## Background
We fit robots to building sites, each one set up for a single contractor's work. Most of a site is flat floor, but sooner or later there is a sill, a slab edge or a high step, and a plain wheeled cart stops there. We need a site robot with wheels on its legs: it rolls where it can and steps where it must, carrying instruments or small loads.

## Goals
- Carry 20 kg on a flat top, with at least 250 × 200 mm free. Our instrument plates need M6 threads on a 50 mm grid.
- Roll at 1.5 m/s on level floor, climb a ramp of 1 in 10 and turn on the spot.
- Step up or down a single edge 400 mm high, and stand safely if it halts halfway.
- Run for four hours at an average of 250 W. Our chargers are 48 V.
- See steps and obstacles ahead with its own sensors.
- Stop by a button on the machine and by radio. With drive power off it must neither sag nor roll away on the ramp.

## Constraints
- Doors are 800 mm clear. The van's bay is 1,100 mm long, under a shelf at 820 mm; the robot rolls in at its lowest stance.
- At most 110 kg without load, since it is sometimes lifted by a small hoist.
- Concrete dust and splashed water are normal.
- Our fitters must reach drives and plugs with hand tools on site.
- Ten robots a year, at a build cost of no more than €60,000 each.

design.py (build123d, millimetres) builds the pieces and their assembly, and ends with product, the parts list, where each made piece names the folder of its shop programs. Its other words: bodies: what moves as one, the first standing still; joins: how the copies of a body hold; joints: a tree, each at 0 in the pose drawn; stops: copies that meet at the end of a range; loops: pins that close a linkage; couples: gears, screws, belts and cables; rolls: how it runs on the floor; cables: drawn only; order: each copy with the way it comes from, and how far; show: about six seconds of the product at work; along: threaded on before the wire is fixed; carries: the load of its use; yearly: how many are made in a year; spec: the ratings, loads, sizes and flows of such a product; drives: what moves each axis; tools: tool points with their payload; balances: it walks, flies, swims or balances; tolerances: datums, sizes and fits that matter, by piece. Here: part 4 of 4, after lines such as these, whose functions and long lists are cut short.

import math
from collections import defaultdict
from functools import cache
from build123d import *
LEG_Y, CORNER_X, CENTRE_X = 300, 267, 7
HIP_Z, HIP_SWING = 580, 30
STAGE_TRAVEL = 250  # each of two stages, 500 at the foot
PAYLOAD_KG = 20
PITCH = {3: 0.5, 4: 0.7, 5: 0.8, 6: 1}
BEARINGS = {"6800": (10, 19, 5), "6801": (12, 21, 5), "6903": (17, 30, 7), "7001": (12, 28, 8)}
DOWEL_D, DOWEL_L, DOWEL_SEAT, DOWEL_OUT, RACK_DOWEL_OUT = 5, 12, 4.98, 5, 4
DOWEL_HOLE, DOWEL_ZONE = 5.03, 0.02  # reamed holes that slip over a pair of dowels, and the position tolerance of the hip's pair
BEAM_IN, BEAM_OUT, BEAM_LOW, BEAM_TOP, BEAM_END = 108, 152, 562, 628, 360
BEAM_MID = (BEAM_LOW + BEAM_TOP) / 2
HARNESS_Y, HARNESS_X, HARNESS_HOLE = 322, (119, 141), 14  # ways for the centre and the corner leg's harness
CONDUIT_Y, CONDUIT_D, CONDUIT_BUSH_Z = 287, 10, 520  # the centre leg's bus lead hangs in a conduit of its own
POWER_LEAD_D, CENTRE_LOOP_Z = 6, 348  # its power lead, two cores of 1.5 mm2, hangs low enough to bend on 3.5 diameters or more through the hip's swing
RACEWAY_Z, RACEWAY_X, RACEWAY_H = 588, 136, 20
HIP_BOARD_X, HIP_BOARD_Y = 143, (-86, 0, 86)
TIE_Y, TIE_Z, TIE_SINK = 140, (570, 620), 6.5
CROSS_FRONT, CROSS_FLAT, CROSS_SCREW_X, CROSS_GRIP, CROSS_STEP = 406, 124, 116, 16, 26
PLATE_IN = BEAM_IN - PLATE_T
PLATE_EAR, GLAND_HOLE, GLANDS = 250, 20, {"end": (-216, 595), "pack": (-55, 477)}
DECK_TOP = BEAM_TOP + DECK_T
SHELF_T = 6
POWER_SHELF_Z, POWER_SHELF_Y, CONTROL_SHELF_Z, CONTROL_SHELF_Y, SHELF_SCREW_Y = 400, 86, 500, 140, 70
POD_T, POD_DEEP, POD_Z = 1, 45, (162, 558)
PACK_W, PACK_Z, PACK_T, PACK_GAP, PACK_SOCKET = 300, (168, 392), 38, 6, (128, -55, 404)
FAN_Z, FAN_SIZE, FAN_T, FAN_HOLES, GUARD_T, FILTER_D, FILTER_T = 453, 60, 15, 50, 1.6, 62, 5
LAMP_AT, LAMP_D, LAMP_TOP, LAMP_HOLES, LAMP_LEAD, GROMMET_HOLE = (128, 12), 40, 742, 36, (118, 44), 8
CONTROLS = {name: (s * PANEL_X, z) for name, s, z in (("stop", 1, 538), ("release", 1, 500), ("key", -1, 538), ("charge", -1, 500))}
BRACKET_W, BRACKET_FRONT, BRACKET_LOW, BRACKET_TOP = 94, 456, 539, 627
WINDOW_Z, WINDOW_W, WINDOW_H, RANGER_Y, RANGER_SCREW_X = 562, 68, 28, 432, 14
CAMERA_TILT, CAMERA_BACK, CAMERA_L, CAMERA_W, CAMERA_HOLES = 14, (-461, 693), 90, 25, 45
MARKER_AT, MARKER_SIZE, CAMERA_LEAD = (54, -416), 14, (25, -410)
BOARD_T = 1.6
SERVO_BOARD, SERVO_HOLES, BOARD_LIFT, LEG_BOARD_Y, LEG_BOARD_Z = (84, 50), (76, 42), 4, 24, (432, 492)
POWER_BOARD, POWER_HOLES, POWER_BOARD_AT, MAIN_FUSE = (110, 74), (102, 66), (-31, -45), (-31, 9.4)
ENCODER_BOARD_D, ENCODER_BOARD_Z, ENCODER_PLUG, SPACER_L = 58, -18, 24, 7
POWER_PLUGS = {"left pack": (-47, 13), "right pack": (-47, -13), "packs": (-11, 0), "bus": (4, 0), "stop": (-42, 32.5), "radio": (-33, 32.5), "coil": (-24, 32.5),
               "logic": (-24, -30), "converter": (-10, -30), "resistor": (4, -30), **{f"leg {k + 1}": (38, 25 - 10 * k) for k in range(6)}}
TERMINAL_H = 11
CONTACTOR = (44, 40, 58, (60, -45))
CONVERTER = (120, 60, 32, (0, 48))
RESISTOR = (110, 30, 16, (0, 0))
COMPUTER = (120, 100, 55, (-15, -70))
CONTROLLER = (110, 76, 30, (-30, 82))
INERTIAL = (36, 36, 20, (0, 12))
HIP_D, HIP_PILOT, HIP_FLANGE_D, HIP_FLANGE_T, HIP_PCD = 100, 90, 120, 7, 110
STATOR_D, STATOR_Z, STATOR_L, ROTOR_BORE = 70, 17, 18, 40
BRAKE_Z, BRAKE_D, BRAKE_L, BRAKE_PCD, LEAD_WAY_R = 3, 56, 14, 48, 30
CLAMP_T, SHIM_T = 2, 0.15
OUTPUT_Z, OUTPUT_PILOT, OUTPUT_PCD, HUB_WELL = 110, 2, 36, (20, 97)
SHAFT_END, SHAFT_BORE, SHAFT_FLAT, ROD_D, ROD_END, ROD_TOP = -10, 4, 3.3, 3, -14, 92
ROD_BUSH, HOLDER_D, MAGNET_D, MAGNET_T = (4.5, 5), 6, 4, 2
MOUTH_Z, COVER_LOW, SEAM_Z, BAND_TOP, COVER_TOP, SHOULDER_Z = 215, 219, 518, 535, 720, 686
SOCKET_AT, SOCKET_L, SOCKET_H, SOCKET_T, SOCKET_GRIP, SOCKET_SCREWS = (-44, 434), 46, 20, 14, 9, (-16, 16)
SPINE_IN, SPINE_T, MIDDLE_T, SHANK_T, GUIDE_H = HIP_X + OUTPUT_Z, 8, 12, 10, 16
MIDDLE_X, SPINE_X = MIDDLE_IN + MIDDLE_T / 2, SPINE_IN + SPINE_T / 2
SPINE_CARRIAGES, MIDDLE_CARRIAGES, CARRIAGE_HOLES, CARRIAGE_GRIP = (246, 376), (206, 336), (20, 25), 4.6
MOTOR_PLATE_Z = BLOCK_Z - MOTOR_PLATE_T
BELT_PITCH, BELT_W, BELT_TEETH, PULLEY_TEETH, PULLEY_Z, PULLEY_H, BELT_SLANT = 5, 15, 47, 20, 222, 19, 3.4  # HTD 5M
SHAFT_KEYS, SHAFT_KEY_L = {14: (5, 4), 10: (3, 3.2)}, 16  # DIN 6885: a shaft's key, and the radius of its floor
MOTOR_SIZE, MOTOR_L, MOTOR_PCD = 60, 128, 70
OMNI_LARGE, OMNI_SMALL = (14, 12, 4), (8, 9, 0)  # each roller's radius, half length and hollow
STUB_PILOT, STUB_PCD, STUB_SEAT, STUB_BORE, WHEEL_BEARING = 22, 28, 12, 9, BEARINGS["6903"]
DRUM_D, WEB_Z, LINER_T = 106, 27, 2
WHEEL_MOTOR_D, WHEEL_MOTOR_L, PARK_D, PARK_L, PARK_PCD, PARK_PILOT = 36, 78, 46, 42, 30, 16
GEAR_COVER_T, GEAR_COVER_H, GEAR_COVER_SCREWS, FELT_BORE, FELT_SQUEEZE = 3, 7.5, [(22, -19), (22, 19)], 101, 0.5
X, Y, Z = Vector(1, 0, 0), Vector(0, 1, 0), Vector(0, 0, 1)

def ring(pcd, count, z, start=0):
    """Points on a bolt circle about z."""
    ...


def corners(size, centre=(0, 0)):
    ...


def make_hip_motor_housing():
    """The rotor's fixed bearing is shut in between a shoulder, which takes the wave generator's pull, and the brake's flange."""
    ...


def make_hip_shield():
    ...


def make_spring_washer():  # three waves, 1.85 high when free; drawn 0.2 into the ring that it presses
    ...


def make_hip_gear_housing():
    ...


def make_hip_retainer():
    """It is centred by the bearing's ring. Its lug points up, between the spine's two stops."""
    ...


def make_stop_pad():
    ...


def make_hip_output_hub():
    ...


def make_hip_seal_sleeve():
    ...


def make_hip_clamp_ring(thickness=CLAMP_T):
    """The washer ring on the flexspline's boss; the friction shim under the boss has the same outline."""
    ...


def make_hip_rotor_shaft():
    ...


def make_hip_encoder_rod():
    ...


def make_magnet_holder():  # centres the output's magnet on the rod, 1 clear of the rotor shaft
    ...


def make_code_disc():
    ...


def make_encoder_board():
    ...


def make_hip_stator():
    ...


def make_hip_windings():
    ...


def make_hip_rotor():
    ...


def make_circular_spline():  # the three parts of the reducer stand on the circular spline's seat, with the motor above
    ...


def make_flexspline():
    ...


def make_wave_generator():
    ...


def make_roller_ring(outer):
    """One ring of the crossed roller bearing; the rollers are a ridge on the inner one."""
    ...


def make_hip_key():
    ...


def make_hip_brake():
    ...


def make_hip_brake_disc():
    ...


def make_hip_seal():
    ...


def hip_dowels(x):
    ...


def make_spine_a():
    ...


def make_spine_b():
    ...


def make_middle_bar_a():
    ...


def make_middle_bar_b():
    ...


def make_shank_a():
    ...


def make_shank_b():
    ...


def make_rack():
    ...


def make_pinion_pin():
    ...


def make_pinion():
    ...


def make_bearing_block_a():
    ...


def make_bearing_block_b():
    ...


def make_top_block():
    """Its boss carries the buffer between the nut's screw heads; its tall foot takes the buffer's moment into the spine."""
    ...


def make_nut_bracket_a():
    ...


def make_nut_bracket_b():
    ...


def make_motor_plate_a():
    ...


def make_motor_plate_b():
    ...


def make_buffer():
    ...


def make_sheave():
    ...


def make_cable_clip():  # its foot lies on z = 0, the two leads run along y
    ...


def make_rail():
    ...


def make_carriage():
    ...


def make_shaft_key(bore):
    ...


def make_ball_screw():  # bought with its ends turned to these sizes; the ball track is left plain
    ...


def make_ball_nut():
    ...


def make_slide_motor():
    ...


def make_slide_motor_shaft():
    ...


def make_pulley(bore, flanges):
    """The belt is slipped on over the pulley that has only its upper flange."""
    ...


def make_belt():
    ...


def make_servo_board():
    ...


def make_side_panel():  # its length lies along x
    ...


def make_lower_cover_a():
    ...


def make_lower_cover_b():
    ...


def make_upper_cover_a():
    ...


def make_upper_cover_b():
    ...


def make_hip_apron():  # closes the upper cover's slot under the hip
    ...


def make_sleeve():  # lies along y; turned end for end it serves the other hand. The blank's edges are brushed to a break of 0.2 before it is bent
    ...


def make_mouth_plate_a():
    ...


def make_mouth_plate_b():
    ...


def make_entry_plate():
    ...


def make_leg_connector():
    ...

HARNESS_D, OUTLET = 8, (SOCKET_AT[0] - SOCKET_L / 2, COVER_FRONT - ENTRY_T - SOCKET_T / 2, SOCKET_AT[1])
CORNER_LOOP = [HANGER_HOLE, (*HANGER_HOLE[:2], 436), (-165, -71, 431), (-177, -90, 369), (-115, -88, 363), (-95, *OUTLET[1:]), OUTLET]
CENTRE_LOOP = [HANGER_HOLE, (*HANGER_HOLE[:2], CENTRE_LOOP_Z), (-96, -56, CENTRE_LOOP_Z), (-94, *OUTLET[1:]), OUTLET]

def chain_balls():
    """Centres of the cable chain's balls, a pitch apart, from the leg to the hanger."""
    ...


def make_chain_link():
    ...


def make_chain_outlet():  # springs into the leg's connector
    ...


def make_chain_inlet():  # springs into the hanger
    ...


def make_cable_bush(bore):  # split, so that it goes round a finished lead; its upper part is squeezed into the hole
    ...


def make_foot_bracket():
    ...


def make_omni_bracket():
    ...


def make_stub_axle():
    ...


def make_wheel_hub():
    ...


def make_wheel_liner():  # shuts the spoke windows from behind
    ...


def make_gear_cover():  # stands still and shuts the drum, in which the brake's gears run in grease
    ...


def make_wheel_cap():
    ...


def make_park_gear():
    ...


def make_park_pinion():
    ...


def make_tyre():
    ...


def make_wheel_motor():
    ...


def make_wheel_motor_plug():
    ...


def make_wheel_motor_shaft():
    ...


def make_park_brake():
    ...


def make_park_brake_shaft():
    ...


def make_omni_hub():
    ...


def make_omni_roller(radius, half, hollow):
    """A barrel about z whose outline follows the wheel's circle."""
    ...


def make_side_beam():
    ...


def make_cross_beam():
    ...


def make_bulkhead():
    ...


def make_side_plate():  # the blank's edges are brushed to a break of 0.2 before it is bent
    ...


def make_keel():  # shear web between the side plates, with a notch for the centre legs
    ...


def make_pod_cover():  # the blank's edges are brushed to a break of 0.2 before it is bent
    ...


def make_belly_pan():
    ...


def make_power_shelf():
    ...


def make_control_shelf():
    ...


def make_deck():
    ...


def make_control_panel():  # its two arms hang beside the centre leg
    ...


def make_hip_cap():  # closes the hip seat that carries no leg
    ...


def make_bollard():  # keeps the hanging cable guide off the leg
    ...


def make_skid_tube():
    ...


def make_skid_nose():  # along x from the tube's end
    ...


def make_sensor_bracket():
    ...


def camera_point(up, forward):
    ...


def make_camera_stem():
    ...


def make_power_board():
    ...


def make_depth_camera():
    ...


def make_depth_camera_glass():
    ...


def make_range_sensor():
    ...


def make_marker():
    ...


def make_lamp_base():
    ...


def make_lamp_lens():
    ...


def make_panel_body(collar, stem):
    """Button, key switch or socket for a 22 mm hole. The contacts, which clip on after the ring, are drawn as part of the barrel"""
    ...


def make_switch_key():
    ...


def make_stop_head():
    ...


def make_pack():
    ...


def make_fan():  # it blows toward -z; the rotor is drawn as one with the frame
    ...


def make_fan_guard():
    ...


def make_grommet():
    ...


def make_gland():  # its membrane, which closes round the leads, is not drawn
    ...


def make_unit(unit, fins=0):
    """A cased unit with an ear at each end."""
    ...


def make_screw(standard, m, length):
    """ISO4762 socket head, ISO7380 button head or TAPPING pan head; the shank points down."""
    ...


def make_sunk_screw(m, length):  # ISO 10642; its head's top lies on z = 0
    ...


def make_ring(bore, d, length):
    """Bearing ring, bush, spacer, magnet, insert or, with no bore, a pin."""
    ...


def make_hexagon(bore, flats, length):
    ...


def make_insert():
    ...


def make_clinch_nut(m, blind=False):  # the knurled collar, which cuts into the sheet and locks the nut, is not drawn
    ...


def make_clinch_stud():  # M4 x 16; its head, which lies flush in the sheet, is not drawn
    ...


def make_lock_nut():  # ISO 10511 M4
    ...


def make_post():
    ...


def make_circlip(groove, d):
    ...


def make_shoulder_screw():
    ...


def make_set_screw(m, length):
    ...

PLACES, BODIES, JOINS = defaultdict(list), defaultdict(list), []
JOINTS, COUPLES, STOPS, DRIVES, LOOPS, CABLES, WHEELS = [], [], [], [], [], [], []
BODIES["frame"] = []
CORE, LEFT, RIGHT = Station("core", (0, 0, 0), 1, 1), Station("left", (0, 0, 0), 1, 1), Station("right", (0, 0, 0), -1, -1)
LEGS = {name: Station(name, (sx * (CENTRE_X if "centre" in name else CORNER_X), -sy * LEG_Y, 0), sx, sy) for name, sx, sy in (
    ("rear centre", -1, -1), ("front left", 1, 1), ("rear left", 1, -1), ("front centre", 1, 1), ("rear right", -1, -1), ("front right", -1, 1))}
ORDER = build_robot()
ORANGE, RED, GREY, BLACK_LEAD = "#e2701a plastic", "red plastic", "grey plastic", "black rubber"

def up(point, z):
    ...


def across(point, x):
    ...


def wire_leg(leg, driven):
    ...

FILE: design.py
def wire_hip(half, leg, board_y):
    """From a board in the side beam along the raceway and over the hip's brake."""
    centre, s = "centre" in leg.name, -leg.sy * half.sy
    face, inward = (BEAM_IN, 1) if centre else (BEAM_OUT, -1)
    plugs, lane = half.plugs(HIP_BOARD_X, board_y, BEAM_MID), 115 if centre else 113

    def at_hip(x, r, angle):
        return x, s * (LEG_Y + r * math.sin(math.radians(angle))), HIP_Z + r * math.cos(math.radians(angle))

    def to_hip(plug, x):
        return plugs[plug], across(plugs[plug], x), (x, s * (TIE_Y + 12), BEAM_MID), (x, s * (LEG_Y - 44), RACEWAY_Z - 2)
    depth = face + inward * 12
    half.cable(4.5, ORANGE, *to_hip("motor", lane + 4), at_hip(depth + inward * 5, 36, -40), at_hip(depth + inward * 5, LEAD_WAY_R, 0), at_hip(face - inward * (STATOR_Z - 5), LEAD_WAY_R, 0))
    for plug, d, x, r in (("encoder", 3.5, face - inward * (ENCODER_BOARD_Z + 2), ENCODER_PLUG), ("brake", 2.5, face + inward * 5, BRAKE_D / 2)):
        half.cable(d, GREY, *to_hip(plug, lane + 7), at_hip((x + lane + 7) / 2, 40, -45), at_hip(x, 42, 0), at_hip(x, r, 0))
    hole, harness = HARNESS_X[not centre], POWER_LEAD_D if centre else HARNESS_D
    loop = [half.way(leg.point(p)) for p in (CENTRE_LOOP if centre else CORNER_LOOP)]
    half.cable(harness, ORANGE, plugs["out"], (113, plugs["out"].Y, RACEWAY_Z), (116, s * (LEG_Y - 44), RACEWAY_Z - 2), *[at_hip((lane + hole) / 2 if a < 0 else hole, 39, a) for a in (-45, 0, 45, 90)], up(loop[0], HIP_Z - 32), *loop[1:])
    through = CABLES[-1]["through"]
    for station in through[-3:]:
        station[0] = leg.body("leg")
    if centre:
        mouth, socket = Vector(hole, CONDUIT_Y, HIP_Z - HIP_PILOT / 2), Vector(OUTLET) + Vector(6, -1, -SOCKET_H / 2)
        half.cable(3.5, GREY, *to_hip("bus on", lane + 7), (hole + 3, LEG_Y - 38, HIP_Z - 10), up(mouth, HIP_Z - 30), mouth)
        mouth = leg.way(half.point(mouth) - leg.origin)
        leg.cable(CONDUIT_D, BLACK_LEAD, mouth, up(mouth, 440), (-100, mouth.Y, 252), (-80, socket.Y, 252), "leg", (-80, socket.Y, 370), up(socket, 405), socket)
    else:  # in the loop it goes with the chain's links
        balls = [leg.point(ball) for ball in chain_balls()]
        through[-2 * len(loop) + 3:-1] = [["frame", list(balls[-1]), [0, 0, -1]]] + [[leg.body(f"chain {k + 1}"), list(balls[k]), list((balls[k - 1] - balls[k + 1]).normalized())] for k in range(len(balls) - 2, 0, -1)]
    return plugs


def wire_body():
    low, high = POWER_SHELF_Z + SHELF_T, CONTROL_SHELF_Z + SHELF_T
    power = {name: Vector(*POWER_BOARD_AT, low + SPACER_L + BOARD_T) + Vector(*p) for name, p in POWER_PLUGS.items()}
    contactor, converter = (Vector(*unit[3], low + unit[2]) for unit in (CONTACTOR, CONVERTER))
    computer, controller, inertial = (Vector(*unit[3], high + unit[2]) for unit in (COMPUTER, CONTROLLER, INERTIAL))

    def jumper(d, finish, a, b, z):
        CORE.cable(d, finish, a, up(a, z), up(b, z), b)
    legs = list(LEGS.values())
    for k, leg in enumerate(legs):
        half, place = (LEFT, RIGHT)[k // 3], (1, 0, 2)[k % 3]
        plugs = wire_hip(half, leg, HIP_BOARD_Y[place])
        wire_leg(leg, k % 3 > 0)
        source, port = half.way(power[f"leg {k + 1}"]), half.way(controller + X * (12 * k - 30))
        riser = Vector(78, 6 * place - 4)
        half.cable(6, RED, source, up(source, 440 + 5 * place), up(riser, 474 + 3 * place), up(riser, 530), across(plugs["in"], 84), plugs["in"])
        half.cable(3.5, GREY, port, up(port, 568 + 4 * place), across(plugs["bus"], 90) - Z * 30, across(plugs["bus"], 90), plugs["bus"])
    for half in (LEFT, RIGHT):
        for s, finish in ((-1, RED), (1, BLACK_LEAD)):
            pole, plug, z = Vector(PACK_SOCKET) + Y * 2.5 * s, half.way(power[f"{half.name} pack"] + Y * 3.6 * s * half.sy), GLANDS["pack"][1]
            half.cable(4.5, finish, pole, up(pole, z - 2), (76, pole.Y, z - 2), up(plug, z - 2), plug)
        fan = Vector(PLATE_IN - FAN_T, 0, FAN_Z)
        feed = half.way(converter + X * 40 * half.sx - Y * 20)
        half.cable(2.5, BLACK_LEAD, feed, up(feed, FAN_Z), fan - X * 14, fan)
    for s, terminal in ((-1, "packs"), (1, "bus")):
        jumper(5.5, RED, power[terminal] + Z * TERMINAL_H, contactor + Y * 10 * s, 488)
    jumper(3, GREY, power["coil"], contactor + X * 14, 480)
    jumper(4, RED, power["converter"], converter - X * 20, 460)
    CORE.cable(3.5, RED, power["resistor"], up(power["resistor"], 446), (20, -30, 446), (84, 4, 434), (84, 4, POWER_SHELF_Z - 12), (RESISTOR[0] / 2, 4, POWER_SHELF_Z - 12))
    for k, (finish, source) in enumerate(((RED, power["logic"]), (GREY, power["radio"]), (GREY, contactor - X * 14))):  # logic supply, radio stop and auxiliary contact
        riser, port = Vector(-80 + 8 * k, 12), controller + Vector(8 * k - 50, -28)
        CORE.cable(3, finish, source, up(source, 480), up(riser, 480), up(riser, 552), up(port, 552), port)

    def from_panel(control, lane, *way):
        """Under the rear beam, past the free hip seat and through the gland into the right side beam."""
        (x, z), (y, height) = CONTROLS[control], GLANDS["end"]
        start, dy, dz = Vector(x - math.copysign(10.5, x), CROSS_FRONT - 8, z), 2.2 * (-1) ** lane, 2.2 * (-1) ** (lane // 2)
        inboard = across(start, math.copysign(102 if x > 0 else 96 - 2 * lane, x))
        rise = [(80, start.Y, BEAM_LOW - 7 - 4 * lane), (-92, start.Y, BEAM_LOW - 7 - 4 * lane)] if x > 0 else []
        gland = Vector(-92, dy - y, height + dz)
        return start, inboard, *rise, (-92, 260, RACEWAY_Z + dz), gland, across(gland, -122), (-122, 112, RACEWAY_Z + dz), (-90, 112 - 5 * lane, RACEWAY_Z + dz), *way
    window = Vector(-74, 26)
    CORE.cable(4, GREY, *from_panel("stop", 0, up(window, RACEWAY_Z), up(window, 470), up(power["stop"], 452), power["stop"]))
    CORE.cable(3.5, GREY, *from_panel("stop", 0, up(window, RACEWAY_Z), up(window, 560), up(controller - X * 46, 560), controller - X * 46))  # the second contact's pair, in the same jacket as far as the shelf
    CORE.cable(3.5, GREY, *from_panel("release", 1, up(controller + Vector(-40, 20), RACEWAY_Z), controller + Vector(-40, 20)))
    splice = Vector(-60, 24, 486)
    for lane, control, d, finish in ((2, "key", 3.5, GREY), (3, "charge", 4, RED)):
        CORE.cable(d, finish, *from_panel(control, lane, up(splice, RACEWAY_Z), splice))
    for half in (LEFT, RIGHT):  # the charge pair and the key switch's pair go on to both packs
        pole, z = Vector(PACK_SOCKET) - X * 6, GLANDS["pack"][1] + 3
        half.cable(4, RED, half.way(splice), (70, pole.Y, z), up(pole, z), pole)
    for unit, (length, _, height, _), riser in ((computer, COMPUTER, (70, -40)), (controller, CONTROLLER, (54, 60))):
        socket = Vector(unit.X + length / 2, riser[1], high + height - 10)
        CORE.cable(3.5, RED, converter + X * 20, up(converter + X * 20, 470), (*riser, 480), (*riser, socket.Z), socket)
    jumper(4, GREY, computer + Y * 40, controller - Y * 28, 580)
    jumper(3, GREY, inertial, controller + Vector(20, -28), 550)
    lamp = Vector(LAMP_AT[0], LAMP_AT[1], DECK_TOP + 18) + Vector(11, 0).rotate(Axis.Z, 110)
    CORE.cable(3, BLACK_LEAD, lamp, up(LAMP_LEAD, lamp.Z), up(LAMP_LEAD, 610), (80, LAMP_LEAD[1], 610), up(controller + Vector(40, -28), 610), controller + Vector(40, -28))
    under = BEAM_LOW - 7
    starts = ([camera_point(-CAMERA_L / 2 - 8, 13) + X * 7, camera_point(-CAMERA_L / 2 - 8, 13) + X * CAMERA_LEAD[0], up(CAMERA_LEAD, BRACKET_TOP + 14), up(CAMERA_LEAD, under), (CAMERA_LEAD[0] + 20, -390, under)],
              [(0, 11 - RANGER_Y, under), (0, -390, under)])
    for k, start in enumerate(starts):
        socket = Vector(computer.X + COMPUTER[0] / 2, -70 - 14 * k, computer.Z - 20)
        gland = Vector(92 - 4 * k, GLANDS["end"][0], GLANDS["end"][1] + 2 - 4 * k)
        CORE.cable(3.5, BLACK_LEAD, *start, (gland.X, -390, under), (gland.X, -260, RACEWAY_Z), gland, across(gland, 122), (122, -112, gland.Z - 4), (90, -112, gland.Z - 4),
                   (80, socket.Y, RACEWAY_Z - 5), across(socket, 66), socket)


wire_body()


def copies(piece, shape):
    return [place * shape for place in PLACES[piece]]


def screws(piece):
    m, length = piece.rpartition(" ")[2].lstrip("M").split("x")
    return copies(piece, make_screw(SCREW_STANDARDS[piece.split()[0]], float(m), float(length)))


def bearing_ring(size, outer):  # balls, cage and seals are drawn with the outer ring
    bore, d, width = BEARINGS[size]
    wall = 0.16 * (d - bore)
    return make_ring(bore + 2 * wall + 0.1, d, width) if outer else make_ring(bore, bore + 2 * wall, width)


SCREW_STANDARDS = {"Screw": "ISO4762", "Button": "ISO7380", "Bright": "ISO7380", "Tapping": "TAPPING"}


if __name__ == "__main__":
    assembly = Compound(children=[
        *copies("Power shelf", make_power_shelf()),  # Power shelf
        *copies("Spacer 3x7", make_ring(3.2, 6, SPACER_L)),  # Spacer 3x7
        *copies("Power board", make_power_board()),  # Power board
        *copies("Contactor", make_unit(CONTACTOR)),  # Contactor
        *copies("Converter", make_unit(CONVERTER, 6)),  # Converter
        *copies("Braking resistor", make_unit(RESISTOR)),  # Braking resistor
        *copies("Control shelf", make_control_shelf()),  # Control shelf
        *copies("Computer", make_unit(COMPUTER, 11)),  # Computer
        *copies("Controller", make_unit(CONTROLLER)),  # Controller
        *copies("Inertial sensor", make_unit(INERTIAL)),  # Inertial sensor
        *copies("Side plate", make_side_plate()),  # Side plate
        *copies("Clinch nut M4", make_clinch_nut(4)),  # Clinch nut M4
        *copies("Clinch stud", make_clinch_stud()),  # Clinch stud
        *copies("Cable gland", make_gland()),  # Cable gland
        *copies("Filter mat", make_ring(0, FILTER_D, FILTER_T)),  # Filter mat
        *copies("Fan", make_fan()),  # Fan
        *copies("Fan guard", make_fan_guard()),  # Fan guard
        *copies("Lock nut M4", make_lock_nut()),  # Lock nut M4
        *copies("Standoff", make_hexagon(4, 7, POD_DEEP)),  # Standoff
        *copies("Bulkhead", make_bulkhead()),  # Bulkhead
        *copies("Belly pan", make_belly_pan()),  # Belly pan
        *copies("Keel", make_keel()),  # Keel
        *copies("Side beam", make_side_beam()),  # Side beam
        *copies("Harness bush", make_cable_bush(POWER_LEAD_D)),  # Harness bush
        *copies("Conduit bush", make_cable_bush(CONDUIT_D)),  # Conduit bush
        *copies("Spacer 3x4", make_ring(3.2, 6, BOARD_LIFT)),  # Spacer 3x4
        *copies("Servo board", make_servo_board()),  # Servo board
        *copies("Hip cap", make_hip_cap()),  # Hip cap
        *copies("Cable bollard", make_bollard()),  # Cable bollard
        *copies("Hip motor housing", make_hip_motor_housing()),  # Hip motor housing
        *copies("Hip shield", make_hip_shield()),  # Hip shield
        *copies("Hip gear housing", make_hip_gear_housing()),  # Hip gear housing
        *copies("Hip retainer", make_hip_retainer()),  # Hip retainer
        *copies("Hip stator", make_hip_stator()),  # Hip stator
        *copies("Hip windings", make_hip_windings()),  # Hip windings
        *copies("Hip rotor", make_hip_rotor()),  # Hip rotor
        *copies("Hip rotor shaft", make_hip_rotor_shaft()),  # Hip rotor shaft
        *copies("Bearing 6800 outer ring", bearing_ring("6800", True)),  # Bearing 6800 outer ring
        *copies("Bearing 6800 inner ring", bearing_ring("6800", False)),  # Bearing 6800 inner ring
        *copies("Bearing 6801 outer ring", bearing_ring("6801", True)),  # Bearing 6801 outer ring
        *copies("Bearing 6801 inner ring", bearing_ring("6801", False)),  # Bearing 6801 inner ring
        *copies("Spring washer", make_spring_washer()),  # Spring washer
        *copies("Circular spline", make_circular_spline()),  # Circular spline
        *copies("Flexspline", make_flexspline()),  # Flexspline
        *copies("Wave generator", make_wave_generator()),  # Wave generator
        *copies("Hip output hub", make_hip_output_hub()),  # Hip output hub
        *copies("Hip encoder rod", make_hip_encoder_rod()),  # Hip encoder rod
        *copies("Dowel", make_ring(0, DOWEL_D, DOWEL_L)),  # Dowel
        *copies("Crossed roller outer ring", make_roller_ring(True)),  # Crossed roller outer ring
        *copies("Crossed roller inner ring", make_roller_ring(False)),  # Crossed roller inner ring
        *copies("Hip seal", make_hip_seal()),  # Hip seal
        *copies("Encoder rod bush", make_ring(ROD_D + 0.05, ROD_BUSH[0] + 0.04, ROD_BUSH[1])),  # Encoder rod bush
        *copies("Magnet holder", make_magnet_holder()),  # Magnet holder
        *copies("Rotor encoder magnet", make_code_disc()),  # Rotor encoder magnet
        *copies("Output encoder magnet", make_ring(0, MAGNET_D, MAGNET_T)),  # Output encoder magnet
        *copies("Friction shim", make_hip_clamp_ring(SHIM_T)),  # Friction shim
        *copies("Hip clamp ring", make_hip_clamp_ring()),  # Hip clamp ring
        *copies("Hip key", make_hip_key()),  # Hip key
        *copies("Circlip 11", make_circlip(10.5, 15)),  # Circlip 11
        *copies("Hip seal sleeve", make_hip_seal_sleeve()),  # Hip seal sleeve
        *copies("Hip brake", make_hip_brake()),  # Hip brake
        *copies("Hip brake disc", make_hip_brake_disc()),  # Hip brake disc
        *copies("Encoder board", make_encoder_board()),  # Encoder board
        *copies("Spine A", make_spine_a()),  # Spine A
        *copies("Stop pad", make_stop_pad()),  # Stop pad
        *copies("Middle bar A", make_middle_bar_a()),  # Middle bar A
        *copies("Shank A", make_shank_a()),  # Shank A
        *copies("Rail", make_rail()),  # Rail
        *copies("Carriage", make_carriage()),  # Carriage
        *copies("Rack", make_rack()),  # Rack
        *copies("Pinion", make_pinion()),  # Pinion
        *copies("Needle bearing", make_ring(8.03, 12, 10)),  # Needle bearing
        *copies("Pinion pin", make_pinion_pin()),  # Pinion pin
        *copies("Bearing block A", make_bearing_block_a()),  # Bearing block A
        *copies("Ball screw", make_ball_screw()),  # Ball screw
        *copies("Ball nut", make_ball_nut()),  # Ball nut
        *copies("Bearing 7001 outer ring", bearing_ring("7001", True)),  # Bearing 7001 outer ring
        *copies("Bearing 7001 inner ring", bearing_ring("7001", False)),  # Bearing 7001 inner ring
        *copies("Buffer", make_buffer()),  # Buffer
        *copies("Top block", make_top_block()),  # Top block
        *copies("Top bush", make_ring(10, 14, 10)),  # Top bush
        *copies("Slide motor", make_slide_motor()),  # Slide motor
        *copies("Slide motor shaft", make_slide_motor_shaft()),  # Slide motor shaft
        *copies("Motor pulley", make_pulley(14, 2)),  # Motor pulley
        *copies("Screw pulley", make_pulley(10, 1)),  # Screw pulley
        *copies("Motor key", make_shaft_key(14)),  # Motor key
        *copies("Screw key", make_shaft_key(10)),  # Screw key
        *copies("Belt", make_belt()),  # Belt
        *copies("Nut bracket A", make_nut_bracket_a()),  # Nut bracket A
        *copies("Screw lock nut", make_hexagon(12, 18, 6)),  # Screw lock nut
        *copies("Motor plate A", make_motor_plate_a()),  # Motor plate A
        *copies("Post", make_post()),  # Post
        *copies("Set screw M4", make_set_screw(4, 4)),  # Set screw M4
        *copies("Lower cover A", make_lower_cover_a()),  # Lower cover A
        *copies("Hip apron", make_hip_apron()),  # Hip apron
        *copies("Entry plate", make_entry_plate()),  # Entry plate
        *copies("Side panel", make_side_panel()),  # Side panel
        *copies("Leg connector", make_leg_connector()),  # Leg connector
        *copies("Sleeve", make_sleeve()),  # Sleeve
        *copies("Mouth plate A", make_mouth_plate_a()),  # Mouth plate A
        *copies("Upper cover A", make_upper_cover_a()),  # Upper cover A
        *copies("Omni bracket", make_omni_bracket()),  # Omni bracket
        *copies("Stub axle", make_stub_axle()),  # Stub axle
        *copies("Omni hub", make_omni_hub()),  # Omni hub
        *copies("Bearing 6903 outer ring", bearing_ring("6903", True)),  # Bearing 6903 outer ring
        *copies("Bearing 6903 inner ring", bearing_ring("6903", False)),  # Bearing 6903 inner ring
        *copies("Large omni roller", make_omni_roller(*OMNI_LARGE)),  # Large omni roller
        *copies("Small omni roller", make_omni_roller(*OMNI_SMALL)),  # Small omni roller
        *copies("Circlip 17", make_circlip(16.2, 21)),  # Circlip 17
        *copies("Sheave", make_sheave()),  # Sheave
        *copies("Shoulder screw", make_shoulder_screw()),  # Shoulder screw
        *copies("Cable clip", make_cable_clip()),  # Cable clip
        *copies("Foot bracket", make_foot_bracket()),  # Foot bracket
        *copies("Wheel hub", make_wheel_hub()),  # Wheel hub
        *copies("Wheel motor", make_wheel_motor()),  # Wheel motor
        *copies("Wheel motor plug", make_wheel_motor_plug()),  # Wheel motor plug
        *copies("Wheel motor shaft", make_wheel_motor_shaft()),  # Wheel motor shaft
        *copies("Parking brake", make_park_brake()),  # Parking brake
        *copies("Parking brake shaft", make_park_brake_shaft()),  # Parking brake shaft
        *copies("Brake pinion", make_park_pinion()),  # Brake pinion
        *copies("Brake gear", make_park_gear()),  # Brake gear
        *copies("Tyre", make_tyre()),  # Tyre
        *copies("Wheel liner", make_wheel_liner()),  # Wheel liner
        *copies("Gear cover", make_gear_cover()),  # Gear cover
        *copies("Felt seal", make_ring(FELT_BORE, DRUM_D + 2 * FELT_SQUEEZE, 4)),  # Felt seal
        *copies("Set screw M3", make_set_screw(3, 4)),  # Set screw M3
        *copies("Wheel cap", make_wheel_cap()),  # Wheel cap
        *copies("Spine B", make_spine_b()),  # Spine B
        *copies("Middle bar B", make_middle_bar_b()),  # Middle bar B
        *copies("Shank B", make_shank_b()),  # Shank B
        *copies("Bearing block B", make_bearing_block_b()),  # Bearing block B
        *copies("Nut bracket B", make_nut_bracket_b()),  # Nut bracket B
        *copies("Motor plate B", make_motor_plate_b()),  # Motor plate B
        *copies("Lower cover B", make_lower_cover_b()),  # Lower cover B
        *copies("Mouth plate B", make_mouth_plate_b()),  # Mouth plate B
        *copies("Upper cover B", make_upper_cover_b()),  # Upper cover B
        *copies("Cross beam", make_cross_beam()),  # Cross beam
        *copies("Skid tube", make_skid_tube()),  # Skid tube
        *copies("Skid nose", make_skid_nose()),  # Skid nose
        *copies("Insert", make_insert()),  # Insert
        *copies("Battery pack", make_pack()),  # Battery pack
        *copies("Pod cover", make_pod_cover()),  # Pod cover
        *copies("Chain outlet", make_chain_outlet()),  # Chain outlet
        *copies("Chain inlet", make_chain_inlet()),  # Chain inlet
        *copies("Chain link", make_chain_link()),  # Chain link
        *copies("Deck", make_deck()),  # Deck
        *copies("Clinch nut M6", make_clinch_nut(6, blind=True)),  # Clinch nut M6
        *copies("Grommet", make_grommet()),  # Grommet
        *copies("Lamp base", make_lamp_base()),  # Lamp base
        *copies("Lamp lens", make_lamp_lens()),  # Lamp lens
        *copies("Control panel", make_control_panel()),  # Control panel
        *copies("Brake release button", make_panel_body(9, 4)),  # Brake release button
        *copies("Stop button", make_panel_body(9, 7)),  # Stop button
        *copies("Stop button head", make_stop_head()),  # Stop button head
        *copies("Fixing ring", make_ring(22, 29, 6)),  # Fixing ring
        *copies("Key switch", make_panel_body(9, 1)),  # Key switch
        *copies("Switch key", make_switch_key()),  # Switch key
        *copies("Charging socket", make_panel_body(6, 5)),  # Charging socket
        *copies("Sensor bracket", make_sensor_bracket()),  # Sensor bracket
        *copies("Survey marker", make_marker()),  # Survey marker
        *copies("Camera stem", make_camera_stem()),  # Camera stem
        *copies("Depth camera", make_depth_camera()),  # Depth camera
        *copies("Depth camera glass", make_depth_camera_glass()),  # Depth camera glass
        *copies("Range sensor", make_range_sensor()),  # Range sensor
        *copies("Sunk screw M4x12", make_sunk_screw(4, 12)),  # Sunk screw M4x12
        *screws("Bright screw M3x10"),  # Bright screw M3x10
        *screws("Bright screw M5x16"),  # Bright screw M5x16
        *screws("Button screw M3x12"),  # Button screw M3x12
        *screws("Button screw M3x30"),  # Button screw M3x30
        *screws("Button screw M4x6"),  # Button screw M4x6
        *screws("Button screw M4x8"),  # Button screw M4x8
        *screws("Button screw M4x10"),  # Button screw M4x10
        *screws("Button screw M4x25"),  # Button screw M4x25
        *screws("Button screw M5x14"),  # Button screw M5x14
        *screws("Screw M3x8"),  # Screw M3x8
        *screws("Screw M3x10"),  # Screw M3x10
        *screws("Screw M3x12"),  # Screw M3x12
        *screws("Screw M3x14"),  # Screw M3x14
        *screws("Screw M3x16"),  # Screw M3x16
        *screws("Screw M3x20"),  # Screw M3x20
        *screws("Screw M4x10"),  # Screw M4x10
        *screws("Screw M4x14"),  # Screw M4x14
        *screws("Screw M4x16"),  # Screw M4x16
        *screws("Screw M4x20"),  # Screw M4x20
        *screws("Screw M4x50"),  # Screw M4x50
        *screws("Screw M4x70"),  # Screw M4x70
        *screws("Screw M5x12"),  # Screw M5x12
        *screws("Screw M5x14"),  # Screw M5x14
        *screws("Screw M5x16"),  # Screw M5x16
        *screws("Screw M5x20"),  # Screw M5x20
        *screws("Screw M6x14"),  # Screw M6x14
        *screws("Screw M6x25"),  # Screw M6x25
        *screws("Screw M6x55"),  # Screw M6x55
        *screws("Tapping screw 2.9x6.5"),  # Tapping screw 2.9x6.5
        *screws("Tapping screw 2.9x9.5"),  # Tapping screw 2.9x9.5
    ])


def threads(points, way, m, depth, male=False, pitch=None):
    return [{"male": male, "d": m, "pitch": pitch or PITCH[m], "from": list(Vector(p)), "to": list(Vector(p) + way * depth)} for p in points]


def made(material, finish, *names):
    return {name: {"folder": name.lower().replace(" ", "_"), "material": material, "finish": finish} for name in names}


def handed(*names):
    return [f"{name} {hand}" for name in names for hand in "AB"]


def bought(name, material, finish, grams, **more):
    return {"bought": name, "material": material, "finish": finish, "grams": grams, **more}


BLACK, MATT, STEEL = "#17181b anodised aluminium", "#1b1d22 plastic", "bright steel"
HIP_MOTOR = "frameless torque motor 70 x 18, bore 40, 48 V, 1.25 N m"
REDUCER = "strain wave reducer, cup component set 25, 160 to 1, 67 N m"
ROLLER_BEARING = "crossed roller bearing 50 x 80 x 13, split outer ring, 20.9 kN"
HIP_BRAKE = "slim spring-applied brake 1.3 N m, 24 V 7 W, 56 x 14"
GUIDE = "profile rail and two carriages miniature 15, 430 long, 4.61 kN"
BALL_SCREW = "ball screw and nut 16 x 5, thread 315 long, 13.5 kN"
SLIDE_MOTOR = "servo motor 60 mm, 48 V 400 W, 1.27 N m, 3000 rpm, with 2 N m brake and battery-less multi-turn BiSS encoder"
WHEEL_MOTOR = "brushless planetary gear motor 36 mm, 48 V 150 W, 45 to 1, 270 rpm, 3.5 N m, BiSS encoder, long hexagon-ended shaft"
PARKING_BRAKE = "permanent-magnet power-off brake with shaft and bearings 2 N m, 24 V 8 W, 46 x 42"
OMNI_WHEEL = "single-row omni wheel 122 x 28, 120 kg"
CAMERA, LAMP, STOP = "stereo depth camera 90 x 25 x 25, USB 5 V 3 W", "amber LED beacon 40 mm on a stem, 24 V 2 W", "mushroom emergency stop switch for a 22 mm hole, twist release, 2 NC"
KEY_SWITCH = "key-operated selector switch for a 22 mm hole, 2 positions, maintained, 1 NO"
ORIGIN = [(0, 0, 0)]
BARREL = threads([(0, 0, -13)], Z, 22, 12.5, True, 1.5)

PIECES = {
    **made("aluminium 6061-T6", BLACK, "Side beam", "Cross beam", "Bulkhead", "Deck", "Control panel", "Sensor bracket", "Camera stem", "Hip motor housing", "Hip shield", "Hip gear housing", "Hip retainer", "Gear cover"),
    **made("aluminium 6061-T6", "aluminium", "Power shelf", "Control shelf", "Top block", "Magnet holder", *handed("Bearing block", "Motor plate")),
    **made("aluminium 6061-T6", "#4a4d54 anodised aluminium", "Wheel hub"),
    **made("aluminium 7075-T6", BLACK, "Foot bracket", "Omni bracket", *handed("Spine", "Middle bar", "Shank")),
    **made("aluminium 7075-T6", "aluminium", "Hip output hub", "Wheel cap", *handed("Nut bracket")),
    **made("aluminium 5052-H32", "#1b1d22 paint", "Side plate", "Pod cover", "Belly pan", "Keel", "Hip cap"),
    **made("aluminium 6061-T6", "#24272e anodised aluminium", "Sleeve"),
    **made("aluminium 5052-H32", "#3d4048 anodised aluminium", "Entry plate"),
    **made("aluminium 6063-T6", BLACK, "Skid tube"),
    **made("alloy steel 42CrMo4", "blackened steel", "Hip rotor shaft", "Rack", "Pinion", "Stub axle"),
    **made("steel C45", "blackened steel", "Hip seal sleeve", "Brake gear", "Brake pinion"),
    **made("stainless steel 304", "stainless steel", "Hip clamp ring", "Hip encoder rod"),
    **made("ASA", MATT, "Skid nose", *handed("Upper cover")),
    **made("ASA", "#181d27 plastic", "Side panel", *handed("Lower cover")),
    **made("ABS", MATT, "Hip apron", "Wheel liner", *handed("Mouth plate")),
    **made("acetal (POM)", "#24272e plastic", "Cable bollard", "Sheave"),
    **made("rubber NBR", "black rubber", "Buffer", "Stop pad"),
    **made("rubber NR", "#2c2b2a rubber", "Tyre"),
    **made("FR4", "green", "Servo board", "Encoder board", "Power board"),
    "Hip stator": bought(HIP_MOTOR, "laminated silicon steel", "steel", 161),
    "Hip windings": bought(HIP_MOTOR, "copper, potted", "copper", 113),
    "Hip rotor": bought(HIP_MOTOR, "steel ring with neodymium magnets", "nickel", 112),
    "Circular spline": bought(REDUCER, "cast iron", "grey steel", 210),
    "Flexspline": bought(REDUCER, "alloy steel", STEEL, 84),
    "Wave generator": bought(REDUCER, "bearing steel", STEEL, 126),
    "Crossed roller outer ring": bought(ROLLER_BEARING, "bearing steel", "ground steel", 157),
    "Crossed roller inner ring": bought(ROLLER_BEARING, "bearing steel", "ground steel", 113),
    "Hip brake": bought(HIP_BRAKE, "mild steel S235", "zinc steel", 150),
    "Hip brake disc": bought(HIP_BRAKE, "steel hub with linings", "black linings", 15),
    "Hip seal": bought("shaft seal 60 x 70 x 5, NBR", "rubber NBR", "black rubber", 8),
    "Hip key": bought("parallel key DIN 6885 A 4 x 4 x 12", "steel C45", STEEL, 1.4),
    "Dowel": {"bought": f"ISO2338 {DOWEL_D}x{DOWEL_L}"},
    "Friction shim": bought("diamond-coated friction shim 40 x 20 x 0.15 for a size 25 flexspline", "spring steel", "nickel", 1),
    "Clinch nut M4": {"bought": "CLINCH M4"},
    "Clinch nut M6": bought("blind self-clinching nut M6", "steel", "zinc steel", 6, threads=threads([(0, 0, -0.9)], Z, 6, 10.4)),
    "Clinch stud": {"bought": "STUD M4x16"},
    "Sunk screw M4x12": {"bought": "ISO10642 M4x12", "finish": "blackened steel"},
    "Lock nut M4": {"bought": "ISO10511 M4"},
    "Rotor encoder magnet": bought("two-track nonius magnet code disc 30 mm for iC-MU, 32 pole pairs, on a steel hub with bore 8", "steel with a bonded ferrite face", "dark grey", 13),
    "Encoder rod bush": bought("polymer plain bearing 3 x 4.5 x 5", "acetal (POM)", "grey plastic", 0.1),
    "Spring washer": bought("wave spring washer for bearing preload 20.6 x 17 x 0.25, three waves, 30 N", "spring steel", "blackened steel", 0.2, flexible=True),
    "Output encoder magnet": bought("diametrically magnetised encoder magnet 4 x 2, SmCo, 0.9 T", "samarium cobalt", "nickel", 0.2),
    "Circlip 11": bought("external circlip DIN 471 11 x 1", "spring steel", "blackened steel", 0.4, flexible=True),
    "Circlip 17": bought("external circlip DIN 471 17 x 1", "spring steel", "blackened steel", 0.8, flexible=True),
    "Spacer 3x4": bought("aluminium spacer M3 x 4", "aluminium", "aluminium", 0.2),
    "Spacer 3x7": bought("aluminium spacer M3 x 7", "aluminium", "aluminium", 0.4),
    **{f"Bearing {size} {which} ring": {"bought": f"BEARING {size}"} for size in ("6800", "6801", "6903") for which in ("outer", "inner")},
    **{f"Bearing 7001 {which} ring": bought("angular contact ball bearing 7001, 12 x 28 x 8", "bearing steel", "ground steel", grams) for which, grams in (("outer", 15), ("inner", 8))},
    "Rail": bought(GUIDE, "bearing steel", "ground steel", 456),
    "Carriage": bought(GUIDE, "bearing steel", "ground steel", 59, threads=threads([(*p, GUIDE_H) for p in corners(CARRIAGE_HOLES)], -Z, 3, 4)),
    "Needle bearing": bought("needle bearing HK0810, 8 x 12 x 10", "bearing steel", STEEL, 3),
    "Pinion pin": bought("hardened and ground pin 8 h6 x 30, with an M4 puller thread", "bearing steel", "ground steel", 11),
    "Ball screw": bought(BALL_SCREW, "bearing steel", STEEL, 490, threads=threads([(0, 0, -23)], Z, 12, 9, True, 1)),
    "Ball nut": bought(BALL_SCREW, "bearing steel", "grey steel", 220),
    "Screw lock nut": {"bought": "ISO4035 M12x1"},
    "Top bush": bought("sintered bronze bush 10 x 14 x 10", "sintered bronze", "bronze", 5),
    "Slide motor": bought(SLIDE_MOTOR, "aluminium and steel", "black paint", 1335, threads=threads(ring(MOTOR_PCD, 4, 0, 45), Z, 5, 10)),
    "Slide motor shaft": bought(SLIDE_MOTOR, "steel", STEEL, 65),
    **{f"{name} pulley": bought(f"timing pulley HTD 5M, 20 teeth, 15 mm belt, bore {bore} with keyway, {flanges}", "aluminium 7075", "aluminium", grams,
                                threads=threads([(sum(SHAFT_KEYS[bore]) + 0.2, 0, PULLEY_H / 2)], X, 4, 4))
       for name, bore, flanges, grams in (("Motor", 14, "two flanges", 28), ("Screw", 10, "one flange", 31))},
    "Motor key": bought("parallel key DIN 6885 A 5 x 5 x 16", "steel C45", STEEL, 2.9),
    "Screw key": bought("parallel key DIN 6885 A 3 x 3 x 16", "steel C45", STEEL, 1.1),
    "Belt": bought("timing belt round-tooth 5 mm, 15 wide, endless, 235 long, 47 teeth", "rubber", "black rubber", 13, flexible=True),
    "Set screw M3": {"bought": "ISO4026 M3x4"},
    "Set screw M4": {"bought": "ISO4026 M4x4"},
    "Post": bought("hexagon standoff M4 x 25, male and female", "steel", "zinc steel", 8, threads=threads(ORIGIN, -Z, 4, 14, True) + threads([(0, 0, MOTOR_PLATE_Z - COVER_LOW)], -Z, 4, 10)),
    "Standoff": bought("hexagon standoff M4 x 45", "aluminium", "aluminium", 4, threads=threads(ORIGIN, Z, 4, 12) + threads([(0, 0, POD_DEEP)], -Z, 4, 12)),
    "Shoulder screw": bought("shoulder screw ISO 7379 6 x 12, M5", "alloy steel", "blackened steel", 6.5, threads=threads(ORIGIN, -Z, 5, 9.5, True)),
    "Insert": {"bought": "INSERT M5x9.5"},
    "Leg connector": bought("right-angle hybrid connector, 4 power contacts 30 A and 6 signal contacts", "PA6", "#24272e plastic", 25),
    "Chain link": bought("ball link of a three-way cable chain, 18 mm", "PA6", MATT, 1),
    "Chain outlet": bought("slit plug-in socket end for a three-way cable chain", "PA6", MATT, 1),
    "Chain inlet": bought("slit plug-in ball end for a three-way cable chain", "PA6", MATT, 2),
    "Cable clip": bought("P-clip for two 4 mm cables", "PA6", "black plastic", 0.4),
    "Felt seal": bought("self-adhesive oiled felt sealing strip 4 x 3", "felt", "dark grey felt", 1),
    "Wheel motor": bought(WHEEL_MOTOR, "aluminium and steel", "#20222a paint", 420, threads=threads(ring(STUB_PCD, 4, 0, 45), -Z, 3, 8.5)),
    "Wheel motor plug": bought(WHEEL_MOTOR, "brass", "nickel", 15),
    "Wheel motor shaft": bought(WHEEL_MOTOR, "steel", STEEL, 22),
    "Parking brake": bought(PARKING_BRAKE, "steel", "black paint", 240, threads=threads(ring(PARK_PCD, 3, 0), -Z, 3, 7)),
    "Parking brake shaft": bought(PARKING_BRAKE, "steel", STEEL, 6),
    "Omni hub": bought(OMNI_WHEEL, "aluminium", BLACK, 130),
    "Large omni roller": bought(OMNI_WHEEL, "polyurethane on a steel core", "#2c2b2a rubber", 20),
    "Small omni roller": bought(OMNI_WHEEL, "polyurethane on a steel core", "#2c2b2a rubber", 7),
    "Battery pack": bought("lithium-ion battery pack 48 V 625 Wh, 40 A, with protection board, thermistor, charge input and remote switch input", "cased cells", "black plastic", 3820),
    "Fan": bought("axial fan 60 x 60 x 15, 24 V 2 W, 28 m3/h", "PBT", "black plastic", 40),
    "Fan guard": bought("wire finger guard 60 mm", "steel", "nickel", 9),
    "Grommet": bought("cable grommet for an 8 mm hole in 4 mm plate", "rubber EPDM", "black rubber", 0.4),
    "Cable gland": bought("membrane grommet for a 20 mm hole in 2.5 mm plate", "rubber EPDM", "black rubber", 2),
    "Filter mat": bought("open-cell air filter mat 62 x 5 with a peelable adhesive rim", "foam", "black foam", 0.5),
    "Harness bush": bought("split bend relief grommet for a 14 mm hole, bore 6", "rubber EPDM", "black rubber", 4),
    "Conduit bush": bought("split bend relief grommet for a 14 mm hole, bore 10", "rubber EPDM", "black rubber", 2.7),
    "Contactor": bought("DC contactor 100 A, 48 V coil 2 W, with auxiliary contact", "PA6", "black plastic", 190),
    "Converter": bought("DC-DC converter 48 V to 24 V, 240 W", "aluminium", "aluminium", 350),
    "Braking resistor": bought("braking resistor with chopper, 56 V, 5 ohm 100 W", "aluminium", "#b08d3c anodised aluminium", 120),
    "Computer": bought("perception computer with radio, 24 V 40 W", "aluminium", "dark grey paint", 750),
    "Controller": bought("real-time controller with six fused CAN ports and a separate radio stop receiver, two-contact relay that drops out on loss of signal, with hand transmitter, 24 V 10 W", "aluminium", "aluminium", 260),
    "Inertial sensor": bought("inertial measurement unit, 5 V 0.5 W", "aluminium", "#c8571b anodised aluminium", 40),
    "Depth camera": bought(CAMERA, "aluminium", "aluminium", 68, threads=threads([(s * CAMERA_HOLES / 2, 0, 0) for s in (-1, 1)], Z, 3, 5)),
    "Depth camera glass": bought(CAMERA, "glass", "black plastic", 6),
    "Range sensor": bought("time-of-flight range sensor 64 x 26 x 22, USB 5 V 2 W", "plastic", "black plastic", 45, threads=threads([(s * RANGER_SCREW_X, 0, 0) for s in (-1, 1)], Z, 3, 8)),
    "Survey marker": bought("reflective survey target cube 14 mm", "plastic", "white plastic", 3),
    "Lamp base": bought(LAMP, "PA6", "black plastic", 50),
    "Lamp lens": bought(LAMP, "PC", "#f0b400 plastic", 25),
    "Stop button": bought(STOP, "PA6", "black plastic", 42, threads=BARREL),
    "Stop button head": bought(STOP, "PA6", "red plastic", 14),
    "Brake release button": bought("push button switch for a 22 mm hole, momentary, 1 NO", "PA6", "black plastic", 35, threads=BARREL),
    "Key switch": bought(KEY_SWITCH, "PA6", "black plastic", 46, threads=BARREL),
    "Switch key": bought(KEY_SWITCH, "brass", "chrome", 7),
    "Charging socket": bought("charging socket for a 22 mm hole, female contacts 60 V 10 A, with cap", "PA6", "black plastic", 25, threads=BARREL),
    "Fixing ring": bought("fixing ring M22 x 1.5", "PA6", "grey plastic", 4, threads=threads(ORIGIN, Z, 22, 6, pitch=1.5)),

    **{piece: {"bought": f"{SCREW_STANDARDS[kind]} {piece.split()[-1]}", "finish": "stainless steel" if kind == "Bright" else "blackened steel"}
       for piece in PLACES if (kind := piece.split()[0]) in SCREW_STANDARDS and piece[-1].isdigit()},
}


def dowel_holes(points, d):
    return {"features": [{"at": list(p), "d": d, "size": "H7", "position": DOWEL_ZONE} for p in points]}


TOLERANCES = {"Hip output hub": dowel_holes(ring(OUTPUT_PCD, 2, OUTPUT_Z, 90), DOWEL_SEAT), **{name: dowel_holes(hip_dowels(SPINE_X), DOWEL_HOLE) for name in handed("Spine")}}


def legs_to(names, slide=None, hip=None):
    return {f"{name} {joint}": value for name in names for joint, value in (("slide", slide), ("hip", hip)) if value is not None}


# Limits that the controller keeps. A loaded foot stays within 130 of its hip's plumb line, where a tripod's centre leg (840 N with the payload) asks 109 N m;
# the rest of the swing is for lifted legs. To turn on the spot, the centre legs are pressed down to 410 N each, and the wheels then need 2.4 N m.
TRIPOD_1, TRIPOD_2 = ("front left", "front right", "rear centre"), ("rear left", "rear right", "front centre")

product = {
    "name": "Six-legged wheeled site robot",
    "yearly": 10,
    "pieces": PIECES,
    "bodies": dict(BODIES),
    "joins": JOINS,
    "joints": JOINTS,
    "couples": COUPLES,
    "stops": STOPS,
    "drives": DRIVES,
    "loops": LOOPS,
    "cables": CABLES,
    "order": ORDER,
    "tolerances": TOLERANCES,
    "balances": True,  # it walks on alternating tripods; with the power off it stands on its brakes
    "rolls": {"along": [0, -1, 0], "wheels": WHEELS},
    "tools": [{"on": "Deck-1", "at": [0, 0, DECK_TOP], "payload_kg": PAYLOAD_KG}],
    "carries": [{"on": ["Deck-1"], "newtons": PAYLOAD_KG * 9.81}],
    "spec": {"size": [680, 937, LAMP_TOP], "grams": 90000, "volts": 48, "watts": 250, "run_hours": 4},
    "show": [
        {"move": {"roll": 400}, "seconds": 1.2},
        {"move": legs_to(LEGS, slide=STAGE_TRAVEL), "seconds": 1.2},
        {"move": legs_to(TRIPOD_1, slide=130, hip=-20), "seconds": 0.8},
        {"move": legs_to(TRIPOD_1, slide=STAGE_TRAVEL, hip=0), "seconds": 0.7},
        {"move": legs_to(TRIPOD_2, slide=130, hip=-20), "seconds": 0.8},
        {"move": legs_to(TRIPOD_2, slide=STAGE_TRAVEL, hip=0), "seconds": 0.7},
        {"move": legs_to(LEGS, slide=0), "seconds": 1.2}],
}
